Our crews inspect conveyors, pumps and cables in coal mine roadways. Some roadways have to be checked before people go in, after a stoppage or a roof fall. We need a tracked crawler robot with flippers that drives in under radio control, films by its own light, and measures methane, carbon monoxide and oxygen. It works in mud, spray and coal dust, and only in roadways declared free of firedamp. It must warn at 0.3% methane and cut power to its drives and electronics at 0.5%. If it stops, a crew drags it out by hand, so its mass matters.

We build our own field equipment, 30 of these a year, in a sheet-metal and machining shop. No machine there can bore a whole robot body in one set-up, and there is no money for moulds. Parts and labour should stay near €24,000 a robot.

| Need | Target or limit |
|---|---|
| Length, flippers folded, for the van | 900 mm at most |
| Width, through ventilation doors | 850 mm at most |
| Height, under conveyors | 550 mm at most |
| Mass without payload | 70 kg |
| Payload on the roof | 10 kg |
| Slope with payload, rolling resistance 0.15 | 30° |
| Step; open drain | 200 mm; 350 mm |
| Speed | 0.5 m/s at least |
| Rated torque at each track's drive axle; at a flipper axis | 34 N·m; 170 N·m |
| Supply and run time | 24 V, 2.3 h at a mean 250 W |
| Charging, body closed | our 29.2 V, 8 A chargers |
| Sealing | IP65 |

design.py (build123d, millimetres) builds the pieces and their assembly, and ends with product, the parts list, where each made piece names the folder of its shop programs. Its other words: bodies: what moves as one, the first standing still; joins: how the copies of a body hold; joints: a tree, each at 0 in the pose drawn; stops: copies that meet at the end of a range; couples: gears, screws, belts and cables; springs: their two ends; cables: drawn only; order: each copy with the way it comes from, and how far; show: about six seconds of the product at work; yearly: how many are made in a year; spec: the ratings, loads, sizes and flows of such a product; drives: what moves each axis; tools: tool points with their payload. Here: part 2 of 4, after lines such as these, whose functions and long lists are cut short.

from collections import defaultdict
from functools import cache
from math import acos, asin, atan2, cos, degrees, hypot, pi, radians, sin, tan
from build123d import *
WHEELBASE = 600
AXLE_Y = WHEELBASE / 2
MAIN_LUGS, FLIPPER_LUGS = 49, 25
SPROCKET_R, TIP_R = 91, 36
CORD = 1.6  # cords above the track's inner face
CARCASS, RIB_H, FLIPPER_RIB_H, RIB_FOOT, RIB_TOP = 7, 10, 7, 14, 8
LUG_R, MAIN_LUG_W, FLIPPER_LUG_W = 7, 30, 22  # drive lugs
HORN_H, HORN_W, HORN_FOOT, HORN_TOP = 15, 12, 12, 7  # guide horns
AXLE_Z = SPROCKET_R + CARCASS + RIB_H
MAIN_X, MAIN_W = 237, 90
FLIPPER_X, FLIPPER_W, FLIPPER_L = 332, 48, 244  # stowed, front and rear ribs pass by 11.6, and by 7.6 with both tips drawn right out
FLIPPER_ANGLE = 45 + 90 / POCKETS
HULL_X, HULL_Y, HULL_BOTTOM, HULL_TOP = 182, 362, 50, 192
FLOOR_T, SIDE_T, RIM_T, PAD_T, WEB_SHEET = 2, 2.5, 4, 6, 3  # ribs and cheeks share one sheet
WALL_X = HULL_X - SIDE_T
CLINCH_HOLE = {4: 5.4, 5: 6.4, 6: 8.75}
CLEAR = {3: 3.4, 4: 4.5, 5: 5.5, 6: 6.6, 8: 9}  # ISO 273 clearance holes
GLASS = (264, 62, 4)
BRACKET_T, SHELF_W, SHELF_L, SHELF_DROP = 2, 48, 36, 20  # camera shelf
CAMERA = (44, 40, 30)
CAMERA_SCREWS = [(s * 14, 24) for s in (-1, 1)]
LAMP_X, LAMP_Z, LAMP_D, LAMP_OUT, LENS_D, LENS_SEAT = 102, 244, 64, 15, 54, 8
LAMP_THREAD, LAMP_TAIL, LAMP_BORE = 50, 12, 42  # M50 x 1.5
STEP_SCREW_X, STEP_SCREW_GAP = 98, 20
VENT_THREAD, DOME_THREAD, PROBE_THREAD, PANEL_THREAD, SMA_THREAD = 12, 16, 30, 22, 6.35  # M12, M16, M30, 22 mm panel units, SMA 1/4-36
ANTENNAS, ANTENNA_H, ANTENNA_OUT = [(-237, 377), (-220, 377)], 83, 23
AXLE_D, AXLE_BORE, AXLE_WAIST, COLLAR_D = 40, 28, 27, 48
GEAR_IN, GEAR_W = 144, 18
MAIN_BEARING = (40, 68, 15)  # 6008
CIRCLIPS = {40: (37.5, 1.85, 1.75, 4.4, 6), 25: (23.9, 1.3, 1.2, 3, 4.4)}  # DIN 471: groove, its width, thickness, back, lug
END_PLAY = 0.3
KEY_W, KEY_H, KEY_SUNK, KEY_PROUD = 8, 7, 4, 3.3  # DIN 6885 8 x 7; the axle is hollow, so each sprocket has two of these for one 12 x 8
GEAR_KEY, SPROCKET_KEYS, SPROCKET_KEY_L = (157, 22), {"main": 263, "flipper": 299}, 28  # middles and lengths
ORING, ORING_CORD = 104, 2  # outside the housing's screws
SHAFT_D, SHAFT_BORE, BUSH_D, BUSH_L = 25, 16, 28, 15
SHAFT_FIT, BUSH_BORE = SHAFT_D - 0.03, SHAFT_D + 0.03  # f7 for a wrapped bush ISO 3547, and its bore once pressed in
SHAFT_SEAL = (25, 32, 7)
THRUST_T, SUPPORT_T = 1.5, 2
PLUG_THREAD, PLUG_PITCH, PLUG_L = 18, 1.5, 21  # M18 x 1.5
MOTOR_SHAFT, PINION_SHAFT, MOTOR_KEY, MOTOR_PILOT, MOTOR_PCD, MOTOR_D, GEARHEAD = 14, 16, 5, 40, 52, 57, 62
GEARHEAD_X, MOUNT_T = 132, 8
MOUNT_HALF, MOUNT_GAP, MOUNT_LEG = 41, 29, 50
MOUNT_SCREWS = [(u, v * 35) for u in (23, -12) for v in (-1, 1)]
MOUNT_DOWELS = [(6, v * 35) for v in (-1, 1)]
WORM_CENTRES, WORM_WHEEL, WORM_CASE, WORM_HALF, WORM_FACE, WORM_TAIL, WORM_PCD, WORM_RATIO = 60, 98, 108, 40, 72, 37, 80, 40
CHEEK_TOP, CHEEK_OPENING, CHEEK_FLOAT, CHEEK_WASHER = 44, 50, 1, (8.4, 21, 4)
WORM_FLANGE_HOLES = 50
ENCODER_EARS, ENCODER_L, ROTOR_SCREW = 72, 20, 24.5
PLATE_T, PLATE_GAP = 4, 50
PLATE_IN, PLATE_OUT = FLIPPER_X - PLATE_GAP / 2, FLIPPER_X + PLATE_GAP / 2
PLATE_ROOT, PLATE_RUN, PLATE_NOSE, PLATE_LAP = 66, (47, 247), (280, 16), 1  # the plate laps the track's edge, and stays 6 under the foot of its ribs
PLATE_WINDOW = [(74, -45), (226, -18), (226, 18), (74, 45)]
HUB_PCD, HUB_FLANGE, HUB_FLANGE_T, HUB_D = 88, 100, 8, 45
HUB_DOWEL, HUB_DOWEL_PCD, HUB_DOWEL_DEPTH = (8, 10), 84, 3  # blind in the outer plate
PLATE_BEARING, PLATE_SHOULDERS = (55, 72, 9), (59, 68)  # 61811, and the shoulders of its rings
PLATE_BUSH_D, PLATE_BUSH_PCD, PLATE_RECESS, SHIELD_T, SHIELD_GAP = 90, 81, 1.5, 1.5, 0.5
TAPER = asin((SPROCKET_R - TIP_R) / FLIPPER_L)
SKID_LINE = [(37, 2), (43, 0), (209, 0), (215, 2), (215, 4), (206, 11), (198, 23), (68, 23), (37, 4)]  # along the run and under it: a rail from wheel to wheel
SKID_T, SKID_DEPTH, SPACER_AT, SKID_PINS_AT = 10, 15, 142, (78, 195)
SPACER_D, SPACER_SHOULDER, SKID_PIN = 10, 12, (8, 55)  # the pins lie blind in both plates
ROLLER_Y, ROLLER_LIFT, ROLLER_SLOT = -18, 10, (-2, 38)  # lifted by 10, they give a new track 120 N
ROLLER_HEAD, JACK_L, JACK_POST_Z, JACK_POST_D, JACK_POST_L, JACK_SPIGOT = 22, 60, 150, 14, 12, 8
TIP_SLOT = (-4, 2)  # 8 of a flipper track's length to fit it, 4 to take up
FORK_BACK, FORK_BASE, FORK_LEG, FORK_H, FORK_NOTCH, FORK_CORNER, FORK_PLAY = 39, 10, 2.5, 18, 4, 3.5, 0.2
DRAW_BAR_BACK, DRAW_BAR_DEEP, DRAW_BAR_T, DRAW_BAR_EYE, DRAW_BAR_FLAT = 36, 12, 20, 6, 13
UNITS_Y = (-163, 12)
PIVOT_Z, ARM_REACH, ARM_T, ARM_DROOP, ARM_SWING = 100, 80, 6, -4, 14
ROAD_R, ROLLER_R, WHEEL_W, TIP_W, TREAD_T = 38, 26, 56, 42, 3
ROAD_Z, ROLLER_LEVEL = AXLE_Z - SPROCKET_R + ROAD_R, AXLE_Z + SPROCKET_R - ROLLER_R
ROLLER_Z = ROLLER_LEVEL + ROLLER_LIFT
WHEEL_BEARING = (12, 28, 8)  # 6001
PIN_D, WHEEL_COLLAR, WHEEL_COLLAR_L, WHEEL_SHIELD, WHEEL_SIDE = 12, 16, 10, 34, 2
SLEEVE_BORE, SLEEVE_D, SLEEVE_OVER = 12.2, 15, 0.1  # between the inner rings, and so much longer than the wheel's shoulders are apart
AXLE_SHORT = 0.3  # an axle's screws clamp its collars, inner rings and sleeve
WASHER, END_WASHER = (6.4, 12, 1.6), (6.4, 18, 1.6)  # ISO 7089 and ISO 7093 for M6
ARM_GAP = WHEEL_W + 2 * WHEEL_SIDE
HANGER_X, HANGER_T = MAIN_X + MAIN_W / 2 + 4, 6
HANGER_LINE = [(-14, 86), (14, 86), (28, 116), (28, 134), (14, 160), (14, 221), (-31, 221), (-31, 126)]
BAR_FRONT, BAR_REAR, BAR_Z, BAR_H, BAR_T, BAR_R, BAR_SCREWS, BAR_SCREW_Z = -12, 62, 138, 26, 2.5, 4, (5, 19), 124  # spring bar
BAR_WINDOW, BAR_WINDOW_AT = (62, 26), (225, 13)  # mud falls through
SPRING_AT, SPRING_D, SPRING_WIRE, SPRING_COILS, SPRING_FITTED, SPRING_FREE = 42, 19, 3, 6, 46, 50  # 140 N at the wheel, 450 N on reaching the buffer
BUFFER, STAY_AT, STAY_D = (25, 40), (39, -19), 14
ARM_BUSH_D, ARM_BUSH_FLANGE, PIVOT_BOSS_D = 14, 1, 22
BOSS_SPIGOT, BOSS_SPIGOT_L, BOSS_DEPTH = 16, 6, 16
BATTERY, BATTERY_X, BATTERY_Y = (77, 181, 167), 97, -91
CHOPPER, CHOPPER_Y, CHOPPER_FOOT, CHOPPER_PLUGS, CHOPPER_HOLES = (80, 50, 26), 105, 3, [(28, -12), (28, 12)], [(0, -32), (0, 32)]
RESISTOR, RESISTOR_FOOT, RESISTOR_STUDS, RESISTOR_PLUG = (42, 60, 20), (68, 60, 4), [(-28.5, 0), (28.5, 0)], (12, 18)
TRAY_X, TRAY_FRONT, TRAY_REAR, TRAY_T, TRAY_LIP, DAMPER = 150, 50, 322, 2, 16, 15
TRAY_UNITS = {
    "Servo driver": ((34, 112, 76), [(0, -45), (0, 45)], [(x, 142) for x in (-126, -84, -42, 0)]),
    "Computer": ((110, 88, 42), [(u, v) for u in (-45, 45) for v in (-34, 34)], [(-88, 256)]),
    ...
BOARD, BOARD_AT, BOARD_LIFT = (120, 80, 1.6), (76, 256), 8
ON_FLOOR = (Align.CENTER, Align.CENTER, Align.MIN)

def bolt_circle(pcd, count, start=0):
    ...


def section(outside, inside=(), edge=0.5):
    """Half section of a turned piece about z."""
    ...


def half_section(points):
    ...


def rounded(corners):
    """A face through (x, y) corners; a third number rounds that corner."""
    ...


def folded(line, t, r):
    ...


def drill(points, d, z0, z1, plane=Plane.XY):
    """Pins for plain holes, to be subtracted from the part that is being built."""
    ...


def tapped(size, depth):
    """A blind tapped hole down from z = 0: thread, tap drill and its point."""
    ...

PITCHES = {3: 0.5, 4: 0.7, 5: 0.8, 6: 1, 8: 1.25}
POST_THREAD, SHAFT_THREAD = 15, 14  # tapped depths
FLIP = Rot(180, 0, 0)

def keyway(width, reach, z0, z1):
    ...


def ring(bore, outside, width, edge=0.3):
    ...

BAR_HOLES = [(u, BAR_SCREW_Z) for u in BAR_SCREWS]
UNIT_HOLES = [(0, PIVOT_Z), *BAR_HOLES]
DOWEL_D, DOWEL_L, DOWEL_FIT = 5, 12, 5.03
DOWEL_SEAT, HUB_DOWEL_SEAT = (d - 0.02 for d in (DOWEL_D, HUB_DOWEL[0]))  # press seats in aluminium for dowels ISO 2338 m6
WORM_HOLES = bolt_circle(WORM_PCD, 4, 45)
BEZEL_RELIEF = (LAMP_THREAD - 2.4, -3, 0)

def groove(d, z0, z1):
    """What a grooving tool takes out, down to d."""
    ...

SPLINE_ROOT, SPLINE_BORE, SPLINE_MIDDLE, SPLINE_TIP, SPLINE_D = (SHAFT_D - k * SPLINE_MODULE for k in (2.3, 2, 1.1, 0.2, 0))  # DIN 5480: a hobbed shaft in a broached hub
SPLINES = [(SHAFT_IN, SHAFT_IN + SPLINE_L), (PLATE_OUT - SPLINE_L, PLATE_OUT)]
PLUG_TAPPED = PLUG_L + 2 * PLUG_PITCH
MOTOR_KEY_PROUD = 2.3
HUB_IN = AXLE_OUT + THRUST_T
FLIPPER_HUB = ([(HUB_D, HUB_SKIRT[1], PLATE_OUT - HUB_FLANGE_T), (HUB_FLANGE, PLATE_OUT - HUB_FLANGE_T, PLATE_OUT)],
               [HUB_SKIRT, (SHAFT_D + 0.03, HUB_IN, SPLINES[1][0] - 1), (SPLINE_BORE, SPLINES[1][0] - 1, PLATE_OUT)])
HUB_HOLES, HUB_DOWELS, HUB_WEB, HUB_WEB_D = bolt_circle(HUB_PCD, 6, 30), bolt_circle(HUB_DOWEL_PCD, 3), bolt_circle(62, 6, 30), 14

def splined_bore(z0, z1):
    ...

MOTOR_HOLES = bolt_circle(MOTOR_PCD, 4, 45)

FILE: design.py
DOWEL_DEPTH = DOWEL_L - SIDE_T
MOTOR_PILOT_FIT, MOUNT_CORNER = MOTOR_PILOT + 0.03, 2


def make_motor_bracket():
    """A bridge over the pinion; its legs stand on the hull's side."""
    with BuildPart() as p:
        with BuildSketch(Plane.XY.offset(GEARHEAD_X)):
            RectangleRounded(GEARHEAD, 2 * MOUNT_HALF, MOUNT_CORNER)
        extrude(amount=WALL_X - GEARHEAD_X)
        with BuildSketch(Plane.XY.offset(GEARHEAD_X + MOUNT_T)):
            Rectangle(GEARHEAD, 2 * MOUNT_GAP)
            with Locations((-MOUNT_LEG, 0)):  # room for the gear
                Rectangle(GEARHEAD, 2 * MOUNT_HALF)
        extrude(amount=WALL_X - GEARHEAD_X, mode=Mode.SUBTRACT)
        add(drill([(0, 0)], MOTOR_PILOT_FIT, GEARHEAD_X, WALL_X), mode=Mode.SUBTRACT)
        add(drill(MOTOR_HOLES, CLEAR[5], GEARHEAD_X, GEARHEAD_X + MOUNT_T), mode=Mode.SUBTRACT)
        add(drill(MOUNT_DOWELS, DOWEL_SEAT, WALL_X - DOWEL_DEPTH - 2, WALL_X), mode=Mode.SUBTRACT)
        with Locations(*[(u, v, WALL_X) for u, v in MOUNT_SCREWS]):
            add(tapped(6, POST_THREAD), mode=Mode.SUBTRACT)
    return p.part


def make_flipper_hub():
    with BuildPart() as p:
        revolve(section(*FLIPPER_HUB), Axis.Z)
        add(splined_bore(HUB_IN, PLATE_OUT), mode=Mode.SUBTRACT)
        for holes, d in ((HUB_HOLES, 6), (HUB_DOWELS, HUB_DOWEL_SEAT), (HUB_WEB, HUB_WEB_D)):
            add(drill(holes, d, PLATE_OUT - HUB_FLANGE_T, PLATE_OUT), mode=Mode.SUBTRACT)
    return p.part


# ================================================================ tracks
def wraps(wheels):
    """For each wheel (x, y, r) of a track, counter-clockwise: the wheel, the angle at which the track meets it, the wrap, and the run to the next."""
    runs = []
    for (x, y, r), (u, v, q) in zip(wheels, wheels[1:] + wheels[:1]):
        centres = hypot(u - x, v - y)
        lean = asin((r - q) / centres)
        runs.append((atan2(v - y, u - x) + lean - pi / 2, centres * cos(lean)))
    return [(*wheel_, met, (left - met) % (2 * pi), run) for wheel_, (met, _), (left, run) in zip(wheels, runs[-1:] + runs, runs)]


def lug_places(wheels, count, first):
    """Evenly spaced places on a track's inner face, y outward; the first lies so many degrees past -x on the first wheel."""
    legs = wraps(wheels)
    length = sum((r + CORD) * wrap + run for _, _, r, _, wrap, run in legs)
    places = []
    for k in range(count):
        s = ((SPROCKET_R + CORD) * (pi + radians(first) - legs[0][3]) % (2 * pi * (SPROCKET_R + CORD)) + k * length / count) % length
        for x, y, r, met, wrap, run in legs:
            arc = (r + CORD) * wrap
            if s <= arc + run:
                break
            s -= arc + run
        angle, along = met + min(s, arc) / (r + CORD), max(s - arc, 0)
        places.append(Pos(x + r * cos(angle) - along * sin(angle), y + r * sin(angle) + along * cos(angle)) * Rot(0, 0, degrees(angle) - 90))
    return places


def track_loop(wheels, out):
    arcs = [[(x + (r + out) * cos(met + part * wrap), y + (r + out) * sin(met + part * wrap)) for part in (0, 0.5, 1)] for x, y, r, met, wrap, _ in wraps(wheels)]
    with BuildSketch(mode=Mode.PRIVATE) as sketch:
        with BuildLine():
            for arc, following in zip(arcs, arcs[1:] + arcs[:1]):
                ThreePointArc(*arc)
                Line(arc[-1], following[0])
        make_face()
    return sketch.sketch


def track(wheels, count, first, width, rib_h, lug_w, horns):
    """An endless rubber track as its supplier vulcanises it, round wound aramid cords; these are not drawn"""
    places = lug_places(wheels, count, first)
    top = CARCASS + rib_h
    with BuildPart() as p:
        with BuildSketch():
            add(track_loop(wheels, CARCASS))
            add(track_loop(wheels, 0), mode=Mode.SUBTRACT)
            with Locations(*places):
                Polygon((-RIB_FOOT / 2, CARCASS - 1), (RIB_FOOT / 2, CARCASS - 1), (RIB_TOP / 2, top), (-RIB_TOP / 2, top), align=None)
        extrude(amount=width / 2, both=True)
        with BuildSketch(Plane.XY.offset(-lug_w / 2)):
            with Locations(*places):
                Circle(LUG_R - 0.1)
        extrude(amount=lug_w)
        if horns:
            with BuildSketch(Plane.XY.offset(-HORN_W / 2)):
                with Locations(*places):
                    Polygon((-HORN_TOP / 2, -HORN_H), (HORN_TOP / 2, -HORN_H), (HORN_FOOT / 2, 0), (-HORN_FOOT / 2, 0), align=None)
            extrude(amount=HORN_W)
    return p.part


def make_main_track():
    rollers = [(AXLE_Y + y + ROLLER_Y, ROLLER_Z - AXLE_Z, ROLLER_R) for y in UNITS_Y[::-1]]
    return track([(0, 0, SPROCKET_R), (WHEELBASE, 0, SPROCKET_R), *rollers], MAIN_LUGS, -FLIPPER_ANGLE, MAIN_W, RIB_H, MAIN_LUG_W, True)


def make_flipper_track():
    return track([(0, 0, SPROCKET_R), (FLIPPER_L, 0, TIP_R)], FLIPPER_LUGS, 0, FLIPPER_W, FLIPPER_RIB_H, FLIPPER_LUG_W, False)


# ================================================================ flippers and wheels
def under_run(along, depth, side=1):
    """A point so far along a flipper track's straight run, and so far under its inner face."""
    out = SPROCKET_R - depth
    return along * cos(TAPER) + out * sin(TAPER), side * (out * cos(TAPER) - along * sin(TAPER))


SPACERS = [under_run(SPACER_AT, SKID_DEPTH, s) for s in (-1, 1)]
SKID_PINS = [under_run(along, SKID_DEPTH, s) for along in SKID_PINS_AT for s in (-1, 1)]


def flipper_plate(bore, holes, size):
    shoulder, neck = (under_run(along, -PLATE_LAP) for along in PLATE_RUN)
    touch = atan2(shoulder[1], shoulder[0]) + acos(PLATE_ROOT / hypot(*shoulder))
    upper = [(*PLATE_NOSE, 25), (*neck, 30), (*shoulder, 10), (PLATE_ROOT * cos(touch), PLATE_ROOT * sin(touch))]
    with BuildPart() as p:
        with BuildSketch():
            add(rounded(upper + [(c[0], -c[1], *c[2:]) for c in upper[::-1]]))
            Circle(PLATE_ROOT)
            add(rounded([(*c, 4) for c in PLATE_WINDOW]), mode=Mode.SUBTRACT)
            Circle(bore / 2, mode=Mode.SUBTRACT)
            with Locations(*holes):
                Circle(CLEAR[size] / 2, mode=Mode.SUBTRACT)
            with Locations(*SPACERS):
                Circle(CLEAR[6] / 2, mode=Mode.SUBTRACT)
            with Locations((FLIPPER_L + sum(TIP_SLOT) / 2, 0)):
                SlotCenterToCenter(TIP_SLOT[1] - TIP_SLOT[0], CLEAR[6], mode=Mode.SUBTRACT)
        extrude(amount=PLATE_T)
    return p.part


BUSH_HOLES = bolt_circle(PLATE_BUSH_PCD, 4, 45)
OUTER_BLANK, INNER_BLANK = (CLEAR[8], HUB_HOLES, 6), (PLATE_SHOULDERS[0] + 2 * SHIELD_GAP, BUSH_HOLES, 4)
HUB_DOWEL_FIT = HUB_DOWEL[0] + 0.03
PLATE_RECESSES = [(PLATE_BEARING[1] + 0.04, PLATE_RECESS), (PLATE_SHOULDERS[1], PLATE_RECESS + SHIELD_GAP)]


def make_outer_plate():
    with BuildPart() as p:
        add(flipper_plate(*OUTER_BLANK))
        add(drill(HUB_DOWELS + SKID_PINS, HUB_DOWEL_FIT, 0, HUB_DOWEL_DEPTH), mode=Mode.SUBTRACT)
    return p.part


def make_inner_plate():
    """Centres on its bearing's outer ring, and shields the seal."""
    with BuildPart() as p:
        add(flipper_plate(*INNER_BLANK))
        for d, depth in PLATE_RECESSES:
            Cylinder(d / 2, depth, align=ON_FLOOR, mode=Mode.SUBTRACT)
        add(drill(SKID_PINS, HUB_DOWEL_FIT, PLATE_T - HUB_DOWEL_DEPTH, PLATE_T), mode=Mode.SUBTRACT)
    return p.part


BUSH_FLOOR = PLATE_RECESS - PLATE_BEARING[2]
BUSH_SHIELD = (BUSH_FLOOR - SHIELD_GAP - SHIELD_T, BUSH_FLOOR - SHIELD_GAP)
PLATE_BUSH = ([(PLATE_BUSH_D, BUSH_SHIELD[0], 0)],  # N7 for bearing 61811
              [(PLATE_BEARING[0] + 2 * SHIELD_GAP, *BUSH_SHIELD), (PLATE_SHOULDERS[1], BUSH_SHIELD[1], BUSH_FLOOR), (PLATE_BEARING[1] - 0.02, BUSH_FLOOR, 0)], 0.3)
SKID_HOLES = {SPACER_D + 0.1: [(SPACER_AT, -SKID_DEPTH)], SKID_PIN[0] + 0.4: [(along, -SKID_DEPTH) for along in SKID_PINS_AT]}


def make_plate_bush():
    """Holds the inner plate's bearing, behind a shield of its own."""
    with BuildPart() as p:
        revolve(section(*PLATE_BUSH), Axis.Z)
        add(drill(BUSH_HOLES, 4, BUSH_SHIELD[0], 0), mode=Mode.SUBTRACT)
    return p.part


def skid_profile():
    return rounded([(along, -depth) for along, depth in SKID_LINE])


def make_skid():
    """A rail under one edge of the flipper track, beside its lugs; x runs along the track and y points to it."""
    with BuildPart() as p:
        extrude(skid_profile(), SKID_T / 2, both=True)
        for d, holes in SKID_HOLES.items():
            add(drill(holes, d, -SKID_T / 2, SKID_T / 2), mode=Mode.SUBTRACT)
    return p.part


FORK_HALF, FORK_END, FORK_SEAT = PLATE_GAP / 2 - FORK_PLAY, FORK_NOTCH - WHEEL_COLLAR / 2, -FORK_BACK - FORK_BASE
DRAW_BAR_PINS = [(u - FLIPPER_L, v) for u, v in SKID_PINS[-2:]]


def fork_profile():
    leg = [(FORK_SEAT, 8, 2), (-FORK_BACK - 4, FORK_HALF, 2), (FORK_END, FORK_HALF), (FORK_END, FORK_HALF - FORK_LEG), (-FORK_BACK, FORK_HALF - FORK_LEG, FORK_CORNER)]
    return rounded(leg + [(c[0], -c[1], *c[2:]) for c in leg[::-1]])


def make_tip_fork():
    """Reaches round the tip wheel, whose axle lies along y, and pushes on both its collars."""
    with BuildPart() as p:
        extrude(fork_profile(), FORK_H / 2, both=True)
        add(drill([(0, 0)], WHEEL_COLLAR, -FORK_HALF, FORK_HALF, Plane.XZ), mode=Mode.SUBTRACT)
        add(drill([(0, 0)], CLEAR[6], FORK_SEAT, -FORK_BACK, Plane.YZ), mode=Mode.SUBTRACT)
    return p.part


def draw_bar_profile():
    (u, v), eye = DRAW_BAR_PINS[1], DRAW_BAR_EYE
    half = [(DRAW_BAR_DEEP - DRAW_BAR_BACK, DRAW_BAR_FLAT, 8), (u + eye, v + eye, eye - 0.5), (u - eye, v + eye, eye - 0.5), (u - eye, v - 3, 5), (-DRAW_BAR_BACK, DRAW_BAR_FLAT, 8)]
    return rounded(half + [(c[0], -c[1], c[2]) for c in half[::-1]])


def make_draw_bar():
    """Lies across the tip wheel's groove on two pins, and is tapped for the draw screw."""
    with BuildPart() as p:
        extrude(draw_bar_profile(), DRAW_BAR_T / 2, both=True)
        add(drill(DRAW_BAR_PINS, HUB_DOWEL_FIT, -DRAW_BAR_T / 2, DRAW_BAR_T / 2), mode=Mode.SUBTRACT)
        add(drill([(0, 0)], 6, -DRAW_BAR_BACK, DRAW_BAR_DEEP - DRAW_BAR_BACK, Plane.YZ), mode=Mode.SUBTRACT)
    return p.part


PIN_FIT = PIN_D - 0.01  # g6 for bearing 6001: its inner ring stands still, and slides on
SKID_SPACER = [(SPACER_D, -PLATE_GAP / 2, SKID_T - PLATE_GAP / 2), (SPACER_SHOULDER, SKID_T - PLATE_GAP / 2, PLATE_GAP / 2 - SKID_T), (SPACER_D, PLATE_GAP / 2 - SKID_T, PLATE_GAP / 2)]
TIP_AXLE = [(PIN_FIT, -PLATE_GAP / 2, PLATE_GAP / 2 - AXLE_SHORT)]
ROAD_AXLE = [(PIN_FIT, -ARM_GAP / 2, ARM_GAP / 2 - AXLE_SHORT)]
ARM_STAY = [(STAY_D, -ARM_GAP / 2, ARM_GAP / 2)]
PIVOT_HALF = ARM_GAP / 2 + ARM_T + ARM_BUSH_FLANGE + END_PLAY
ARM_PIVOT = [(PIN_D - 0.03, 1.5 - BOSS_DEPTH - PIVOT_HALF, PIVOT_HALF), (WHEEL_COLLAR, PIVOT_HALF, HANGER_X - MAIN_X)]
PIVOT_BOSS, BOSS_BORE = [(BOSS_SPIGOT, HULL_X - BOSS_SPIGOT_L - MAIN_X, HULL_X - MAIN_X), (PIVOT_BOSS_D, HULL_X - MAIN_X, -PIVOT_HALF)], PIN_D + 0.03
ROLLER_HALF = WHEEL_W / 2 + WHEEL_COLLAR_L
ROLLER_AXLE = [(PIN_FIT, AXLE_SHORT - ROLLER_HALF, ROLLER_HALF), (ROLLER_HEAD, ROLLER_HALF, HANGER_X - MAIN_X)]
JACK_POST = [(JACK_POST_D, -JACK_POST_L, 0), (JACK_SPIGOT + 0.04, 0, HANGER_T)]
WHEEL_COLLAR_BODY = ([(WHEEL_COLLAR, 0, SHIELD_GAP), (WHEEL_SHIELD, SHIELD_GAP, SHIELD_GAP + SHIELD_T), (WHEEL_COLLAR, SHIELD_GAP + SHIELD_T, WHEEL_COLLAR_L)], [(PIN_D + 0.05, 0, WHEEL_COLLAR_L)], 0.2)


def post(steps, ends=2):
    """A turned post, tapped M6 at its outer end or at both."""
    with BuildPart() as p:
        revolve(section(steps), Axis.Z)
        with Locations(*[Pos(0, 0, steps[-1][2]), Pos(0, 0, steps[0][1]) * FLIP][:ends]):
            add(tapped(6, POST_THREAD), mode=Mode.SUBTRACT)
    return p.part


def make_skid_spacer():
    return post(SKID_SPACER)


def make_tip_axle():
    return post(TIP_AXLE)


def make_road_axle():
    return post(ROAD_AXLE)


def make_arm_stay():
    return post(ARM_STAY)


def make_arm_pivot():
    return post(ARM_PIVOT, 1)


def make_pivot_boss():
    """Welded solid into the hull's side. Its blind bore is drilled and reamed afterwards, through a jig on the spring bar's tab in place of the hanger."""
    floor = -PIVOT_HALF - BOSS_DEPTH
    with BuildPart() as p:
        revolve(section(PIVOT_BOSS), Axis.Z)
        revolve(half_section([(0, -PIVOT_HALF), (BOSS_BORE + 1, -PIVOT_HALF), (BOSS_BORE, -PIVOT_HALF - 0.5), (BOSS_BORE, floor), (0, floor - 0.3 * BOSS_BORE)]), Axis.Z, mode=Mode.SUBTRACT)
    return p.part


def make_roller_axle():
    return post(ROLLER_AXLE)


def make_jack_post():
    """Pressed into the hanger from behind; the jack screw runs up through it to the roller's axle."""
    with BuildPart() as p:
        revolve(section(JACK_POST), Axis.Z)
        add(drill([(0, -JACK_POST_L / 2)], 6, -JACK_POST_D / 2, JACK_POST_D / 2, Plane.XZ), mode=Mode.SUBTRACT)
    return p.part


def make_wheel_collar():
    """Bears on a bearing's inner ring; its flange runs close to the wheel and keeps grit off the seal."""
    return turned(*WHEEL_COLLAR_BODY)


def wheel_groove(d, lug_w):
    return d, -lug_w / 2 - 1, lug_w / 2 + 1


def wheel_body(r, width, bores):
    """Two treads beside the lugs; bores are (d, how far from the middle), from the middle outward."""
    outer = [(d, start, end) for (_, start), (d, end) in zip(bores, bores[1:])]
    return [(2 * r, -width / 2, width / 2)], [(d, -end, -start) for d, start, end in outer[::-1]] + [(bores[0][0], -bores[0][1], bores[0][1])] + outer


WHEEL_SEAT, WHEEL_SHOULDER, WHEEL_WAIST = WHEEL_BEARING[1] - 0.015, 24, 34  # N7 for bearing 6001, and a shoulder for its outer ring alone
TIP_SPAN, ROAD_SPAN, ROLLER_SPAN = PLATE_GAP / 2 - WHEEL_COLLAR_L, ARM_GAP / 2 - WHEEL_COLLAR_L, WHEEL_W / 2  # to the bearings' outer faces
SEAT_DEPTH = WHEEL_BEARING[2] + SLEEVE_OVER / 2


def dished_wheel(r, width, span):
    return wheel_body(r, width, [(WHEEL_SHOULDER, span - SEAT_DEPTH), (WHEEL_SEAT, span), (2 * (r - TREAD_T), width / 2)])


TIP_WHEEL = dished_wheel(TIP_R, TIP_W, TIP_SPAN), wheel_groove(WHEEL_WAIST, FLIPPER_LUG_W)
ROAD_WHEEL = dished_wheel(ROAD_R, WHEEL_W, ROAD_SPAN), wheel_groove(WHEEL_WAIST, MAIN_LUG_W)
CARRIER_ROLLER = (wheel_body(ROLLER_R, WHEEL_W, [(SLEEVE_D + 1, ROLLER_SPAN - SEAT_DEPTH - 1), (WHEEL_SHOULDER, ROLLER_SPAN - SEAT_DEPTH), (WHEEL_SEAT, ROLLER_SPAN)]),
                  wheel_groove(2 * (ROLLER_R - HORN_H - 1), MAIN_LUG_W))


def wheel(body, cut):
    with BuildPart() as p:
        revolve(section(*body), Axis.Z)
        add(groove(*cut), mode=Mode.SUBTRACT)
    return p.part


def make_tip_wheel():
    return wheel(*TIP_WHEEL)


def make_road_wheel():
    return wheel(*ROAD_WHEEL)


def make_carrier_roller():
    return wheel(*CARRIER_ROLLER)


def sleeve_length(span):
    return 2 * (span - WHEEL_BEARING[2])


def make_tip_sleeve():
    return ring(SLEEVE_BORE, SLEEVE_D, sleeve_length(TIP_SPAN))


def make_road_sleeve():
    return ring(SLEEVE_BORE, SLEEVE_D, sleeve_length(ROAD_SPAN))


def make_roller_sleeve():
    return ring(SLEEVE_BORE, SLEEVE_D, sleeve_length(ROLLER_SPAN))


# ================================================================ suspension
SPRING_SEAT = BAR_Z - SPRING_FITTED - PIVOT_Z
SPRING_XS = (-(ARM_GAP + ARM_T) / 2, (ARM_GAP + ARM_T) / 2)


def make_swing_arm():
    """The horn ahead of the spring bar stops the droop; the stay between two of these plates meets the buffer."""
    drop, droop, nose, back = ROAD_Z - PIVOT_Z, radians(ARM_DROOP), BAR_FRONT - 13, 13
    horn = [(BAR_FRONT * cos(droop) + v * sin(droop), v * cos(droop) - BAR_FRONT * sin(droop), 1) for v in (32, 22)]
    tongue = [(SPRING_AT - 4.5, SPRING_SEAT), (SPRING_AT - 4.5, SPRING_SEAT + 6, 2), (SPRING_AT + 4.5, SPRING_SEAT + 6, 2), (SPRING_AT + 4.5, SPRING_SEAT)]
    with BuildPart() as p:
        with BuildSketch():
            add(rounded([(nose, -6, 12), (nose, horn[0][1], 3), *horn, (BAR_FRONT - 4, back, 2), (12, back, 8),
                         (SPRING_AT - 13, SPRING_SEAT, 2), *tongue, (SPRING_AT + 13, SPRING_SEAT, 6), (ARM_REACH + 17, drop + 1, 10), (ARM_REACH + 4, drop - 15, 10)]))
            Circle(ARM_BUSH_D / 2, mode=Mode.SUBTRACT)
            with Locations((ARM_REACH, drop), STAY_AT):
                Circle(CLEAR[6] / 2, mode=Mode.SUBTRACT)
        extrude(amount=ARM_T)
    return p.part


def make_hanger():
    with BuildPart() as p:
        with BuildSketch():
            add(rounded([(*c, 8) for c in HANGER_LINE]))
            with Locations(*UNIT_HOLES):
                Circle(CLEAR[6] / 2, mode=Mode.SUBTRACT)
            with Locations((ROLLER_Y, JACK_POST_Z)):
                Circle(JACK_SPIGOT / 2, mode=Mode.SUBTRACT)
            with Locations((ROLLER_Y, ROLLER_LEVEL + sum(ROLLER_SLOT) / 2)):
                SlotCenterToCenter(ROLLER_SLOT[1] - ROLLER_SLOT[0], CLEAR[6], rotation=90, mode=Mode.SUBTRACT)
        extrude(amount=HANGER_T)
    return p.part


BAR_PINS = [(MAIN_X + x, SPRING_AT) for x in SPRING_XS]
BAR_NUTS = [*BAR_PINS, (MAIN_X, SPRING_AT)]


def make_spring_bar():
    """A channel, welded to the hull's left side: springs and buffer press up into it, and its end tab carries the hanger."""
    top, edge = BAR_Z + BAR_T, 9
    with BuildPart() as p:
        with BuildSketch(Plane.YZ.offset(HULL_X)):
            add(folded([(BAR_FRONT, top - BAR_H), (BAR_FRONT, top), (BAR_REAR, top), (BAR_REAR, top - BAR_H)], BAR_T, BAR_R))
        extrude(amount=HANGER_X - BAR_T - BAR_R - HULL_X)
        with BuildSketch(Plane.XZ.offset(edge - BAR_SCREWS[0])):
            add(folded([(MAIN_X, top), (HANGER_X, top), (HANGER_X, top - BAR_H)], BAR_T, BAR_R))
        extrude(amount=BAR_SCREWS[0] - BAR_SCREWS[1] - 2 * edge)
        with BuildSketch(Plane.XY.offset(BAR_Z)):
            with Locations(BAR_WINDOW_AT):
                RectangleRounded(*BAR_WINDOW, 6)
        extrude(amount=BAR_T, mode=Mode.SUBTRACT)
        add(drill(BAR_NUTS, CLINCH_HOLE[6], BAR_Z, top), mode=Mode.SUBTRACT)
        add(drill(BAR_HOLES, CLINCH_HOLE[6], HANGER_X - BAR_T, HANGER_X, Plane.YZ), mode=Mode.SUBTRACT)
    return p.part


def make_right_spring_bar():
    with BuildPart() as p:
        add(make_spring_bar())
        mirror(about=Plane.YZ, mode=Mode.REPLACE)
    return p.part


def make_spring():
    return ring(SPRING_D - 2 * SPRING_WIRE, SPRING_D, SPRING_FITTED, 0)


# ================================================================ standard parts
def screw(standard, d, length):
    key = {"ISO7380": {3: 2, 4: 2.5, 5: 3, 6: 4, 8: 5}, "ISO4762": {4: 3, 5: 4, 6: 5, 8: 6}}[standard][d]
    if standard == "ISO7380":
        head, high = {3: 5.7, 4: 7.6, 5: 9.5, 6: 10.5, 8: 14}[d], 0.55 * d
        top = [(head, 0.15 * high), (0.9 * head, 0.4 * high), (0.7 * head, 0.75 * high), (0.46 * head, high)]
    else:
        head, high = {4: 7, 5: 8.5, 6: 10, 8: 13}[d], d
        top = [(head, 0.9 * high), (0.9 * head, high)]
    with BuildPart() as p:
        revolve(half_section([(0, -length), (d - 1, -length), (d, 0.5 - length), (d, 0), (head, 0), *top, (0, high)]), Axis.Z)
        with BuildSketch(Plane.XY.offset(high)):
            RegularPolygon(key / 2, 6, major_radius=False)
        extrude(amount=-0.55 * high, mode=Mode.SUBTRACT)
    return p.part


def nut(d, flats, high):
    with BuildPart() as p:
        with BuildSketch():
            RegularPolygon(flats / 2, 6, major_radius=False)
            Circle(d / 2, mode=Mode.SUBTRACT)
        extrude(amount=high)
    return p.part


def hex_screw(d, length, flats, high):
    with BuildPart() as p:
        revolve(half_section([(0, -length), (d - 1, -length), (d, 0.5 - length), (d, 0), (0, 0)]), Axis.Z)
        with BuildSketch():
            RegularPolygon(flats / 2, 6, major_radius=False)
        extrude(amount=high)
    return p.part


def turned(outside, inside=(), edge=0):
    with BuildPart() as p:
        revolve(section(outside, inside, edge), Axis.Z)
    return p.part


def sealed_ring(bearing, lip, land, sunk):
    """A bearing's outer ring with its two seals."""
    _, outside, width = bearing
    return turned([(outside, 0, width)], [(land, 0, sunk), (lip, sunk, width - sunk), (land, width - sunk, width)], 0.3)


def key(length):
    with BuildPart() as p:
        with BuildSketch(Plane.YZ):
            SlotOverall(length, KEY_W, rotation=90)
        extrude(amount=KEY_H)
    return p.part


def circlip(shaft):
    seat, _, thick, back, lug = CIRCLIPS[shaft]
    with BuildPart() as p:
        with BuildSketch():
            with Locations((-0.2 * back, 0)):
                Circle(seat / 2 + 0.8 * back)
            with Locations(((seat + lug - 1) / 2, 0)):
                RectangleRounded(lug + 1, 2.5 * lug, lug / 3)
            Circle(seat / 2, mode=Mode.SUBTRACT)
            with Locations((seat / 2, 0)):
                Rectangle(3 * lug, lug / 2, mode=Mode.SUBTRACT)
            with Locations(*[((seat + lug) / 2, s * 0.75 * lug) for s in (-1, 1)]):
                Circle(0.21 * lug, mode=Mode.SUBTRACT)
        extrude(amount=thick)
    return p.part


def o_ring(size):
    with BuildPart() as p:
        Torus((size + ORING_CORD) / 2, ORING_CORD / 2)
    return p.part


def lip_seal(bore, outside, width):
    """The sprung lip faces +z, where the mud is; the second lip holds the grease between the two."""
    lip = (outside - bore) / 4
    with BuildPart() as p:
        revolve(half_section([(outside, width), (outside, 0), (bore - 0.2, 0), (bore + lip, 0.25 * width), (bore - 0.3, 0.7 * width), (bore + lip, 0.9 * width),
                              (bore + 1.7 * lip, 0.35 * width), (outside - lip, 0.35 * width), (outside - lip, width)]), Axis.Z)
    return p.part


def set_screw(d, length):
    with BuildPart() as p:
        revolve(section([(d, -length, 0)]), Axis.Z)
        with BuildSketch():
            RegularPolygon(d / 4, 6, major_radius=False)
        extrude(amount=-3, mode=Mode.SUBTRACT)
    return p.part


# ================================================================ bought units
def motor_stack(start, gearhead, motor):
    """Planetary stage, motor, and brake with encoder, along z."""
    a, b = start + gearhead, start + gearhead + motor
    return [(60, start, a), (MOTOR_D - 3, a, a + 6), (MOTOR_D, a + 6, b), (MOTOR_D - 5, b, b + 2), (MOTOR_D - 1, b + 2, b + 44)]


TRACK_STACK, FLIPPER_STACK = motor_stack(GEARHEAD / 2, 45, 88), motor_stack(8, 47, 80)

MOTOR_AXIS_X = GEARHEAD_X - GEARHEAD / 2
TRACK_GLANDS = (TRACK_STACK[-1][2] - 10, TRACK_STACK[-1][2] - 29)  # of the motors' own leads: power with brake, encoder
FLIPPER_GLANDS = (-12, 12)
GLAND_D, GLAND_OUT = 14, 12
FLANGE_HOLES = [(u * WORM_FLANGE_HOLES / 2, v * WORM_FLANGE_HOLES / 2) for u in (-1, 1) for v in (-1, 1)]


def make_track_gearmotor():
    with BuildPart() as p:
        with Locations((0, 0, MOTOR_AXIS_X)):
            Box(GEARHEAD, GEARHEAD, GEARHEAD)
        chamfer(p.edges().filter_by(Axis.Z), 4)
        add(turned(TRACK_STACK).moved(Pos(0, 0, MOTOR_AXIS_X) * Rot(0, 90, 0)))
        add(drill([(0, 0)], MOTOR_PILOT, GEARHEAD_X, GEARHEAD_X + 3))
        add(drill([(u, 0) for u in TRACK_GLANDS], GLAND_D, MOTOR_AXIS_X - MOTOR_D / 2 - GLAND_OUT, MOTOR_AXIS_X))
        add(drill([(0, 0)], 20.1, GEARHEAD_X - 20.1, GEARHEAD_X + 3), mode=Mode.SUBTRACT)
        add(drill(MOTOR_HOLES, 5, GEARHEAD_X - 10, GEARHEAD_X), mode=Mode.SUBTRACT)
    return p.part


def make_track_motor_shaft():
    end = GEAR_IN + GEAR_W - 0.3
    with BuildPart() as p:
        revolve(section([(20, GEARHEAD_X - 20, GEAR_IN), (PINION_SHAFT, GEAR_IN, end)], edge=0.3), Axis.Z)
        add(keyway(MOTOR_KEY, PINION_SHAFT / 2 + 2, GEAR_IN + 1, end - 1))
        add(drill([(0, 0)], 5, end - 13, end), mode=Mode.SUBTRACT)
    return p.part


def make_flipper_gearmotor():
    with BuildPart() as p:
        with BuildSketch():
            RectangleRounded(GEARHEAD, GEARHEAD, 5)
            with Locations(*FLANGE_HOLES):
                Circle(CLEAR[5] / 2, mode=Mode.SUBTRACT)
        extrude(amount=FLIPPER_STACK[0][1])
        add(turned(FLIPPER_STACK))
        add(drill([(0, 0)], MOTOR_PILOT, -3, 0))
        add(drill([(u, 0) for u in FLIPPER_GLANDS], GLAND_D, FLIPPER_STACK[-1][2], FLIPPER_STACK[-1][2] + GLAND_OUT))
        add(drill([(0, 0)], 17.1, -3, 20.1), mode=Mode.SUBTRACT)
    return p.part


def make_flipper_motor_shaft():
    with BuildPart() as p:
        revolve(section([(MOTOR_SHAFT, -34, -4), (17, -4, 20)], edge=0.3), Axis.Z)
        add(keyway(MOTOR_KEY, MOTOR_SHAFT / 2 + 2, -32, -7))
    return p.part


WORM_INPUT = Plane(origin=(-WORM_FACE, WORM_CENTRES, 0), x_dir=(0, 0, 1), z_dir=(-1, 0, 0))
ENCODER_HOLES = [(0, v * ENCODER_EARS / 2) for v in (-1, 1)]


WORM_D = 2 * WORM_CENTRES - WORM_WHEEL - 2


def make_worm_case():
    with BuildPart() as p:
        with BuildSketch():
            RectangleRounded(WORM_CASE, WORM_CASE, 35)
        extrude(amount=WORM_HALF, both=True)
        add(drill([(0, 0)], 52, -WORM_FACE - WORM_TAIL, 0, WORM_INPUT))
        with BuildSketch(WORM_INPUT):
            RectangleRounded(GEARHEAD, GEARHEAD, 5)
        extrude(amount=-10)
        add(turned([(38.1, -WORM_HALF, -14.1), (WORM_WHEEL + 2, -14.1, 14.1), (38.1, 14.1, WORM_HALF)]), mode=Mode.SUBTRACT)
        add(turned([(WORM_D + 0.1, 3.9 - WORM_FACE - WORM_TAIL, -38.1), (24.1, -38.1, -3.5), (MOTOR_PILOT + 0.05, -3.5, 0)]).moved(WORM_INPUT.location), mode=Mode.SUBTRACT)
        add(drill(FLANGE_HOLES, 5, -10, 0, WORM_INPUT), mode=Mode.SUBTRACT)
        add(drill(WORM_HOLES, 8, WORM_HALF - 16, WORM_HALF), mode=Mode.SUBTRACT)
        add(drill(ENCODER_HOLES, 4, -WORM_HALF, 10 - WORM_HALF), mode=Mode.SUBTRACT)
    return p.part


def make_worm_wheel():
    """Its bore leads each half shaft to the splines in its middle."""
    splined = SPLINES[0][1] + 2
    with BuildPart() as p:
        revolve(section([(38, -WORM_HALF, -14), (WORM_WHEEL, -14, 14), (38, 14, WORM_HALF)],
                        [(SHAFT_D + 0.5, -WORM_HALF, -splined), (SPLINE_BORE, -splined, splined), (SHAFT_D + 0.5, splined, WORM_HALF)], 1), Axis.Z)
        add(splined_bore(-splined, splined), mode=Mode.SUBTRACT)
    return p.part


def make_worm():
    with BuildPart() as p:
        revolve(section([(WORM_D, 4 - WORM_FACE - WORM_TAIL, -38), (24, -38, -4)], edge=0), Axis.Z)
        add(drill([(0, 0)], MOTOR_SHAFT + 0.03, -35, -4), mode=Mode.SUBTRACT)
        add(keyway(MOTOR_KEY, MOTOR_SHAFT / 2 + MOTOR_KEY_PROUD, -35, -4), mode=Mode.SUBTRACT)
    return p.part


def make_shaft_encoder():
    with BuildPart() as p:
        with BuildSketch():
            SlotOverall(ENCODER_EARS + 12, 16, rotation=90)
            with Locations(*ENCODER_HOLES):
                Circle(CLEAR[4] / 2, mode=Mode.SUBTRACT)
        extrude(amount=3)
        Cylinder(29, ENCODER_L, align=ON_FLOOR)
        add(drill([(0, ENCODER_L / 2)], 12, 0, 38, Plane.YZ))
        add(turned([(40, 0, 1), (34.1, 1, ENCODER_L)]), mode=Mode.SUBTRACT)
    return p.part


def make_encoder_rotor():
    with BuildPart() as p:
        revolve(section([(34, 2, ENCODER_L + 0.5), (36, ENCODER_L + 0.5, ROTOR_SCREW + 4)], [(SHAFT_D + 0.03, 2, ROTOR_SCREW + 4)], 0), Axis.Z)
        add(drill([(0, ROTOR_SCREW)], 4, 0, 20, Plane.YZ), mode=Mode.SUBTRACT)
    return p.part


def case(size, holes=(), sockets=()):
    """A boxed unit that stands on z = 0, with tapped holes (x, y, d) below and sockets (centre, size)."""
    with BuildPart() as p:
        Box(*size, align=ON_FLOOR)
        fillet(p.edges().filter_by(Axis.Z), 2)
        for centre, block in sockets:
            with Locations(centre):
                Box(*block)
        for x, y, d in holes:
            add(drill([(x, y)], d, 0, 8), mode=Mode.SUBTRACT)
    return p.part


SOCKETS = {
    "Servo driver": [((0, -59, 22), (20, 6, 16)), ((0, -59, 55), (20, 6, 12)), ((0, 34, 79), (20, 14, 6)), ((0, -20, 79), (14, 30, 6)), ((0, 8, 79), (20, 10, 6))],  # motor, encoder, supply, CAN, safe torque off
    "Computer": [((x, 0, 45), (15, 14, 6)) for x in (-42, -21, 0, 21, 42)],
    "Radio": [((0, y, 63), (10, 10, 6)) for y in (-32, -16, 8, 30)],
    "Terminal block": [((x, 0, 33), (12, 72, 6)) for x in (-9, 9)],
    "Contactor": [((x, 0, 56), (10, 10, 8)) for x in (-15, 15)] + [((0, 25, 40), (14, 4, 8))],
    "Main fuse": [((x, 0, 25), (10, 10, 6)) for x in (-22, 22)],
    **dict.fromkeys(("Branch fuse", "Precharge fuse"), [((x, 0, 23), (8, 8, 6)) for x in (-12, 12)]),
}
POLES = (-22, 22)
POLE_Y = -72


def make_tray_unit(name):
    size, holes, _ = TRAY_UNITS[name]
    return case(size, [(x, y, 4) for x, y in holes], SOCKETS[name])


def make_battery():
    return case(BATTERY, sockets=[((x, POLE_Y, BATTERY[2] + 3), (12, 12, 6)) for x in POLES])


def make_brake_chopper():
    with BuildPart() as p:
        add(case(CHOPPER, sockets=[((x, y, CHOPPER[2] + 3), (14, 14, 6)) for x, y in CHOPPER_PLUGS]))
        with BuildSketch():
            RectangleRounded(CHOPPER[0] - 10, CHOPPER[1] + 28, 4)
            with Locations(*CHOPPER_HOLES):
                Circle(CLEAR[4] / 2, mode=Mode.SUBTRACT)
        extrude(amount=CHOPPER_FOOT)
    return p.part


def make_brake_resistor():
    with BuildPart() as p:
        add(case(RESISTOR, sockets=[((*RESISTOR_PLUG, RESISTOR[2] + 2.5), (14, 14, 5))]))
        with BuildSketch():
            RectangleRounded(*RESISTOR_FOOT[:2], 3)
            with Locations(*RESISTOR_STUDS):
                Circle(CLEAR[4] / 2, mode=Mode.SUBTRACT)
        extrude(amount=RESISTOR_FOOT[2])
    return p.part


def make_breather():
    with BuildPart() as p:
        revolve(section([(VENT_THREAD, -10, 0), (16, 0, 8)]), Axis.Z)
        with BuildSketch():
            RegularPolygon(17 / 2, 6, major_radius=False)
        extrude(amount=4)
    return p.part


LAMP_DRIVER = (44, 32, 12)
LAMP_DRIVER_HOLES = [(0, v * STEP_SCREW_GAP / 2, 3) for v in (-1, 1)]


def make_lamp_driver():
    return case(LAMP_DRIVER, LAMP_DRIVER_HOLES)


def make_camera():
    with BuildPart() as p:
        add(case((CAMERA[0], CAMERA[2], CAMERA[1]), [(x, 0, 3) for x, _ in CAMERA_SCREWS]))
        add(turned([(30, 0, CAMERA[2] / 2 + 8)]).moved(Pos(0, 0, SHELF_DROP) * Rot(90, 0, 0)))
        add(turned([(22, CAMERA[2] / 2 + 6, CAMERA[2])]).moved(Pos(0, 0, SHELF_DROP) * Rot(90, 0, 0)), mode=Mode.SUBTRACT)
    return p.part


def make_window_glass():
    with BuildPart() as p:
        with BuildSketch():
            RectangleRounded(*GLASS[:2], 3)
        extrude(amount=GLASS[2])
    return p.part


def make_led_module():
    seat = LAMP_OUT - LENS_SEAT
    with BuildPart() as p:
        revolve(section([(12, -20, -14), (LAMP_BORE - 2, -14, seat), (LENS_D, seat, LAMP_OUT)]), Axis.Z)
        with Locations(*[(x, y, LAMP_OUT - 1) for x, y in [(0, 0), *bolt_circle(33, 6)]]):  # reflector cups
            Cone(5.5, 7.5, 1, align=ON_FLOOR, mode=Mode.SUBTRACT)
    return p.part


def make_dome_camera():
    with BuildPart() as p:
        revolve(section([(DOME_THREAD, -12, 0), (38, 0, 9)]), Axis.Z)
        with Locations((0, 0, 9)):
            Cone(17, 13, 11, align=ON_FLOOR)
        with Locations((0, 0, 20)):
            Sphere(12)
    return p.part


def make_antenna():
    with BuildPart() as p:
        revolve(section([(SMA_THREAD, -9, 0), (10, 0, 10), (8, 10, ANTENNA_OUT + 4)], edge=0.3), Axis.Z)
        add(turned([(9, -5, 22), (7, 22, ANTENNA_H)], edge=0.9).moved(Pos(0, 0, ANTENNA_OUT) * Rot(0, 90, 0)))
    return p.part


PANEL_DEPTH = 44


def panel_unit(thread, head):
    return turned([(thread - 3, -PANEL_DEPTH, -14), (thread, -14, 0), *head], edge=1)


def make_isolator():
    with BuildPart() as p:
        add(panel_unit(PANEL_THREAD, [(36, 0, 8), (24, 8, 12)]))
        with Locations((0, 0, 12)):
            Box(32, 8, 14, align=ON_FLOOR)
    return p.part


# ================================================================ the pieces, and where their copies stand
YELLOW, BLACK, ZINC, RUBBER = "#f5c518 paint", "black plastic", "zinc steel", "black rubber"
MAKERS, PIECES = {}, {}


def made(name, material, finish, **more):
    folder = name.lower().replace(" ", "_")
    MAKERS[name] = globals()["make_" + folder]
    PIECES[name] = {"folder": folder, "material": material, "finish": finish, **more}


def bought(name, sold_as, maker, **more):
    MAKERS[name] = maker
    PIECES[name] = {"bought": sold_as, **more}


def thread(d, start, end, male=False, pitch=None):
    return {"male": male, "d": d, "pitch": pitch or PITCHES[d], "from": list(start), "to": list(end)}


def threads(d, points, z0, z1, plane=Plane.XY):
    return [thread(d, plane.from_local_coords((x, y, z0)), plane.from_local_coords((x, y, z1))) for x, y, *_ in points]


def on_axis(d, z0, z1, male, pitch=1.5):
    return [thread(d, (0, 0, z0), (0, 0, z1), male, pitch)]


STEEL, SHEET, ALLOY = "structural steel S355", "aluminium 5052-H32", "aluminium 6061-T6"
for name in ("Hull floor", "Hull side", "Hull rim", "Bearing pad", "Side rib", "Cross rib", "Worm cheek", "Spring bar", "Right spring bar", "Pivot boss", "Grip"):
    made(name, STEEL, "#e8a91c paint")
made("Battery cradle", "steel DC01", "#e8a91c paint")
for name in ("Cover roof", "Cover side", "Cover flange", "Head front", "Head right side", "Head left side", "Head flange", "Seam frame", "Camera bracket"):
    made(name, SHEET, YELLOW)
for name in ("Hull gasket", "Seam gasket", "Window gasket", "Battery pad"):
    made(name, "foam", "black foam")
made("Window surround", "rubber EPDM", RUBBER)
for name in ("Main sprocket", "Flipper sprocket", "Tip wheel", "Road wheel", "Carrier roller", "Wheel collar", "Arm stay", "Bearing housing", "Plate bush", "Tip fork", "Draw bar"):
    made(name, ALLOY, "black anodised")
made("Skid", "HDPE", "#2b2829 plastic")
made("Mud shield", "acetal (POM)", BLACK)
made("Heat sink", "aluminium 6063-T6", "black anodised")
made("Fin guard", "stainless steel 304", "stainless steel")
for name in ("Outer plate", "Inner plate"):
    made(name, ALLOY, YELLOW)
for name in ("Gear", "Pinion"):
    made(name, "alloy steel 42CrMo4", "steel")
for name in ("Hollow axle", "Idler axle"):
    made(name, "stainless steel 420", "stainless steel")
made("Half shaft", "stainless steel 420", "stainless steel", threads=on_axis(PLUG_THREAD, PLATE_OUT, PLATE_OUT - PLUG_TAPPED, False, PLUG_PITCH))
made("Shaft plug", "stainless steel 303", "stainless steel", threads=on_axis(PLUG_THREAD, 0, -PLUG_L, True, PLUG_PITCH) + threads(8, [(0, 0)], 0, -SHAFT_THREAD))
for name in ("Skid spacer", "Tip axle", "Road axle", "Roller axle", "Arm pivot", "Jack post"):
    made(name, "stainless steel 303", "stainless steel")
for name in ("Motor bracket", "Tip sleeve", "Road sleeve", "Roller sleeve"):
    made(name, ALLOY, "aluminium")
made("Flipper hub", "aluminium 7075-T6", "black anodised")
made("Hanger", ALLOY, "#7d7f70 paint")
made("Swing arm", ALLOY, "aluminium")
made("Spring", "spring steel", "black paint")
made("Battery strap", "steel DC01", ZINC)
made("Electronics tray", SHEET, "aluminium")
made("Lamp bezel", ALLOY, "gold", threads=on_axis(LAMP_THREAD, -LAMP_TAIL, BEZEL_RELIEF[1], True))
made("Control board", "FR4", "green plastic")

# Screws and nuts are set with medium thread locker, but those of the tensioners have a nylon patch; those outside are stainless.
for name, standard, d, length, finish in [
    ("Ledge screw", "ISO7380", 4, 10, YELLOW), ("Step screw", "ISO7380", 3, 8, "#c99a10 paint"),
    ("Plate screw", "ISO7380", 6, 12, "#a3301a paint"), ("Centre screw", "ISO7380", 8, 16, "#c9b040 paint"), ("Roller screw", "ISO7380", 6, 16, "blackened steel"),
    ("Hanger screw", "ISO7380", 6, 16, "#7d7f70 paint"), ("Button screw M3", "ISO7380", 3, 6, ZINC), ("Button screw M4", "ISO7380", 4, 8, ZINC),
    ("Button screw M5", "ISO7380", 5, 8, ZINC), ("Motor screw", "ISO7380", 5, 16, ZINC), ("Pinion screw", "ISO7380", 5, 12, ZINC), ("Cap screw M4", "ISO4762", 4, 10, ZINC),
    ("Cap screw M5", "ISO4762", 5, 16, ZINC), ("Bush screw", "ISO7380", 4, 12, "stainless steel"), ("Spring pin screw", "ISO4762", 6, 8, "stainless steel"),
    ("Housing screw", "ISO4762", 6, 20, "stainless steel"), ("Cap screw M8", "ISO4762", 8, 20, ZINC), ("Seam screw", "ISO4762", 4, 12, ZINC),
    ("End screw", "ISO7380", 6, 12, "stainless steel"), ("Jack screw", "ISO7380", 6, JACK_L, "blackened steel"),
]:
    bought(name, f"{standard} M{d}x{length}", lambda sizes=(standard, d, length): screw(*sizes), finish=finish)
bought("Bracket screw", "ISO4017 M6x16", lambda: hex_screw(6, 16, 10, 4), finish="stainless steel")
bought("Draw screw", "ISO4017 M6x30", lambda: hex_screw(6, 30, 10, 4), finish="stainless steel")
bought("Slot washer", "ISO7089 M6", lambda: ring(*WASHER, 0), finish="stainless steel")
bought("End washer", "large washer ISO 7093 6.4 x 18 x 1.6", lambda: ring(*END_WASHER, 0), material="stainless steel", finish="stainless steel", grams=2.8)
bought("Sink stud", "STUD M4x10", lambda: turned([(4, 0, 10)]), finish="stainless steel")
bought("Sink nut", "ISO4032 M4", lambda: nut(4, 7, 3.2), finish="stainless steel")
bought("Floor stud", "STUD M4x10", lambda: turned([(4, 0, 10)]), finish="stainless steel")
bought("Floor nut", "ISO4032 M4", lambda: nut(4, 7, 3.2))
bought("Set screw M4", "ISO4026 M4x6", lambda: set_screw(4, 6))
bought("Window stud", "STUD M4x16", lambda: turned([(4, 0, 16)]), finish=YELLOW)
bought("Window nut", "ISO4032 M4", lambda: nut(4, 7, 3.2))
for d, body, high in ((4, 7.9, 2), (5, 8.7, 2), (6, 11, 4)):
    bought(f"Clinch nut M{d}", f"CLINCH M{d}", lambda d=d, body=body, high=high: turned([(CLINCH_HOLE[d], -0.9, 0), (body, 0, high)], [(d, -0.9, high)]))
bought("Standoff", "STANDOFF M3x10", lambda: ring(3, 4.2, TRAY_T + BOARD_LIFT, 0))
bought("Dowel", "ISO2338 5x12", lambda: turned([(DOWEL_D, 0, DOWEL_L)], edge=0.5))
bought("Skid pin", "ISO2338 8x55", lambda: turned([(SKID_PIN[0], 0, SKID_PIN[1])], edge=0.8), finish="stainless steel")
bought("Hub dowel", "ISO2338 8x10", lambda: turned([(HUB_DOWEL[0], 0, HUB_DOWEL[1])], edge=0.8), finish="stainless steel")
bought("O-ring", f"ORING {ORING}x{ORING_CORD}", lambda: o_ring(ORING))
METAL = {"material": "steel", "finish": "steel"}
bought("Wheel bearing inner", "sealed ball bearing 6001-2RS C3 12 x 28 x 8", lambda: ring(WHEEL_BEARING[0], 17.1, WHEEL_BEARING[2]), grams=7, **METAL)
bought("Wheel bearing outer", "sealed ball bearing 6001-2RS C3 12 x 28 x 8", lambda: sealed_ring(WHEEL_BEARING, 17.3, 23.8, 0.5), grams=15, **METAL)
bought("Plate bearing inner", "sealed ball bearing 61811-2RS C3 55 x 72 x 9", lambda: ring(PLATE_BEARING[0], 60.3, PLATE_BEARING[2]), grams=33, **METAL)
bought("Plate bearing outer", "sealed ball bearing 61811-2RS C3 55 x 72 x 9", lambda: sealed_ring(PLATE_BEARING, 60.5, 67.5, 0.5), grams=50, **METAL)
bought("Axle bearing inner", "ball bearing 6008-2RS C3 40 x 68 x 15", lambda: ring(MAIN_BEARING[0], 49.2, MAIN_BEARING[2], 0.6), grams=70, **METAL)
bought("Axle bearing outer", "ball bearing 6008-2RS C3 40 x 68 x 15", lambda: sealed_ring(MAIN_BEARING, 49.4, 59, 1), grams=120, **METAL)
for name, d, grams in (("Circlip", AXLE_D, 6), ("Shaft circlip", SHAFT_D, 1.9)):
    bought(name, f"circlip DIN 471 {d} x {CIRCLIPS[d][2]}", lambda d=d: circlip(d), material="spring steel", finish="blackened steel", grams=grams, flexible=True)
bought("Short key", "parallel key DIN 6885 A 8 x 7 x 22", lambda: key(GEAR_KEY[1]), grams=9, **METAL)
bought("Long key", "stainless parallel key DIN 6885 A 8 x 7 x 28", lambda: key(SPROCKET_KEY_L), material="stainless steel", finish="stainless steel", grams=12)
bought("Support washer", "support washer DIN 988 25 x 35 x 2", lambda: ring(SHAFT_D + 0.1, 35, SUPPORT_T, 0), grams=7, **METAL)
bought("Cheek washer", "heavy washer DIN 7349 8.4 x 21 x 4", lambda: ring(*CHEEK_WASHER, 0), grams=9, **METAL)
bought("Buffer", "polyurethane buffer 25 x 40, 90 Shore A, stud M6 x 10", lambda: turned([(BUFFER[0], -BUFFER[1], 0), (6, 0, 10)], edge=0.5),
       material="rubber", finish=RUBBER, grams=32, threads=on_axis(6, 0, 10, True, 1))
# The cords stretch 0.2% at the peak pull of 734 N. Tracks are bought to length: the main ones to +2/-0, the flippers' to 1 either way.
TRACK = {"material": "rubber NR", "finish": "#353133 rubber"}
bought("Main track", f"endless robot track, rubber on aramid cords, {MAIN_W} wide, {MAIN_LUGS} lugs at 36.4, with guide horns, working pull 2 kN", make_main_track, grams=2110, **TRACK)
bought("Flipper track", f"endless robot track, rubber on aramid cords, {FLIPPER_W} wide, {FLIPPER_LUGS} lugs at 36.4, working pull 1 kN", make_flipper_track, grams=530, **TRACK)
# Lip seals and bushes are sold oversize for their seats, and are drawn as pressed in
bought("Axle seal", "double-lip radial shaft seal NBR 48 x 68 x 8, form AS, stainless spring", lambda: lip_seal(COLLAR_D, MAIN_BEARING[1], 8), material="rubber NBR", finish=RUBBER, grams=20)
bought("Shaft seal", "double-lip radial shaft seal NBR 25 x 32 x 7, form AS, stainless spring", lambda: lip_seal(*SHAFT_SEAL), material="rubber NBR", finish=RUBBER, grams=4)
bought("Shaft bush", "PTFE-lined bronze bush 25 x 28 x 15", lambda: ring(BUSH_BORE, BUSH_D, BUSH_L), material="bronze", finish="bronze", grams=15)
bought("Thrust washer", "polymer thrust washer 25 x 38 x 1.5", lambda: ring(SHAFT_D + 0.3, 38, THRUST_T, 0), material="acetal", finish="dark grey plastic", grams=1.4)
bought("Arm bush", "flanged polymer bush 12 x 14 x 7", lambda: turned([(20, -ARM_BUSH_FLANGE, 0), (ARM_BUSH_D, 0, ARM_T)], [(PIN_D + 0.05, -ARM_BUSH_FLANGE, ARM_T)]), material="acetal", finish="dark grey plastic", grams=1)
PINION_WASHER = (5.3, 20, 1.5)
bought("Pinion washer", "large washer DIN 522 5.3 x 20 x 1.5", lambda: ring(*PINION_WASHER, 0), grams=3, **METAL)
bought("Rubber mount", "rubber mount 15 x 15, M4 stud and tapped hole", lambda: turned([(4, -8, 0), (DAMPER, 0, DAMPER)]) - drill([(0, 0)], 4, DAMPER - 7.5, DAMPER),
       material="rubber", finish=RUBBER, grams=9, threads=on_axis(4, 0, -8, True, 0.7) + on_axis(4, DAMPER, DAMPER - 7.5, False, 0.7))

TRACK_MOTOR = "brushless servo motor 24 V 250 W 3000 rpm with brake, encoder, flying leads and 25:1 right-angle gearhead on taper rollers, 3 kN radial"
FLIPPER_MOTOR = "brushless servo motor 24 V 200 W 3000 rpm with 15:1 gearhead, brake, encoder and flying leads"
REDUCER = "worm gearbox 40:1, 60 centres, 180 N m at 200 rpm in, splined hollow shaft DIN 5480 N 25 x 1 x 30 x 24 x 9H, slip clutch 200 N m"
ENCODER = "absolute hollow-shaft encoder on a spring stator coupling, bore 25, CANopen, 24 V 1 W"
DARK = {"material": "aluminium", "finish": "dark grey paint"}
bought("Track gearmotor", TRACK_MOTOR, make_track_gearmotor, grams=3020, threads=threads(5, MOTOR_HOLES, GEARHEAD_X, GEARHEAD_X - 10), **DARK)
bought("Track motor shaft", TRACK_MOTOR, make_track_motor_shaft, grams=105, threads=threads(5, [(0, 0)], GEAR_IN + GEAR_W - 0.3, GEAR_IN + GEAR_W - 13.3), **METAL)
bought("Flipper gearmotor", FLIPPER_MOTOR, make_flipper_gearmotor, grams=2000, **DARK)
bought("Flipper motor shaft", FLIPPER_MOTOR, make_flipper_motor_shaft, grams=80, **METAL)
bought("Worm case", REDUCER, make_worm_case, grams=2100, material="aluminium", finish="#3d5f8f paint",
       threads=threads(5, FLANGE_HOLES, 0, -10, WORM_INPUT) + threads(8, WORM_HOLES, WORM_HALF, WORM_HALF - 16) + threads(4, ENCODER_HOLES, -WORM_HALF, 10 - WORM_HALF))
bought("Worm wheel", REDUCER, make_worm_wheel, grams=1750, material="bronze", finish="bronze")
bought("Worm", REDUCER, make_worm, grams=250, **METAL)
bought("Shaft encoder", ENCODER, make_shaft_encoder, grams=120, **DARK)
bought("Encoder rotor", ENCODER, make_encoder_rotor, grams=35, threads=threads(4, [(0, ROTOR_SCREW)], 18, SHAFT_D / 2, Plane.YZ), material="aluminium", finish="aluminium")
bought("Battery", "high-rate LiFePO4 battery 12.8 V 25 Ah, with 100 A protection board (150 A for 10 s) and thermistor", make_battery, material="ABS", finish="#24486e plastic", grams=2800)
bought("Brake chopper", "brake chopper for 24 V drives, on at 30.5 V, for an outside resistor, 20 A peak", make_brake_chopper, material="aluminium", finish="aluminium", grams=130)
bought("Brake resistor", "thick-film brake resistor 1.8 ohm for a heat sink, rated 300 W, with thermal switch 120 C", make_brake_resistor, material="aluminium", finish="black paint", grams=95)
for name, sold_as, grams, finish in [
    ("Servo driver", "brushless servo driver 24 V 15 A, 30 A peak, CANopen, with safe torque off and safe brake output", 280, "dark grey paint"),
    ("Computer", "fanless computer 9 to 36 V 15 W, with inertial unit, an RS-232 port and three Ethernet ports, two of them powered", 550, "aluminium"),
    ("Radio", "two-antenna Ethernet radio 12 V 5 W", 160, "aluminium"),
    ("Terminal block", "two-pole distribution block 150 A, with five 30 A blade fuses", 120, "grey plastic"),
    ("Contactor", "sealed contactor 100 A, coil 24 V 3 W", 200, BLACK),
    ("Main fuse", "MIDI fuse 80 A 32 V in its holder", 50, BLACK),
    ("Branch fuse", "blade fuse 10 A 32 V in its holder", 15, BLACK),
    ("Precharge fuse", "blade fuse 1 A 32 V in its holder", 15, BLACK),
]:
    bought(name, sold_as, lambda unit=name: make_tray_unit(unit), grams=grams, finish=finish, material="aluminium" if grams in (280, 550, 160) else "PA6", threads=threads(4, TRAY_UNITS[name][1], 0, 8))
bought("Window glass", "toughened glass 264 x 62 x 4", make_window_glass, material="glass", finish="clear", grams=163)
bought("Camera", "low-light network camera 12 V 3 W", make_camera, material="aluminium", finish="black paint", grams=90, threads=threads(3, [(x, 0) for x, _ in CAMERA_SCREWS], 0, 8))
bought("LED module", "sealed LED lamp module 54 mm, 5 W", make_led_module, material="aluminium", finish="#b9b0bc plastic", grams=60)
bought("Lamp driver", "constant-current LED driver 24 V 5 W", make_lamp_driver, material="aluminium", finish="black paint", grams=30, threads=threads(3, LAMP_DRIVER_HOLES, 0, 8))
NBR = {"material": "rubber NBR", "finish": RUBBER}
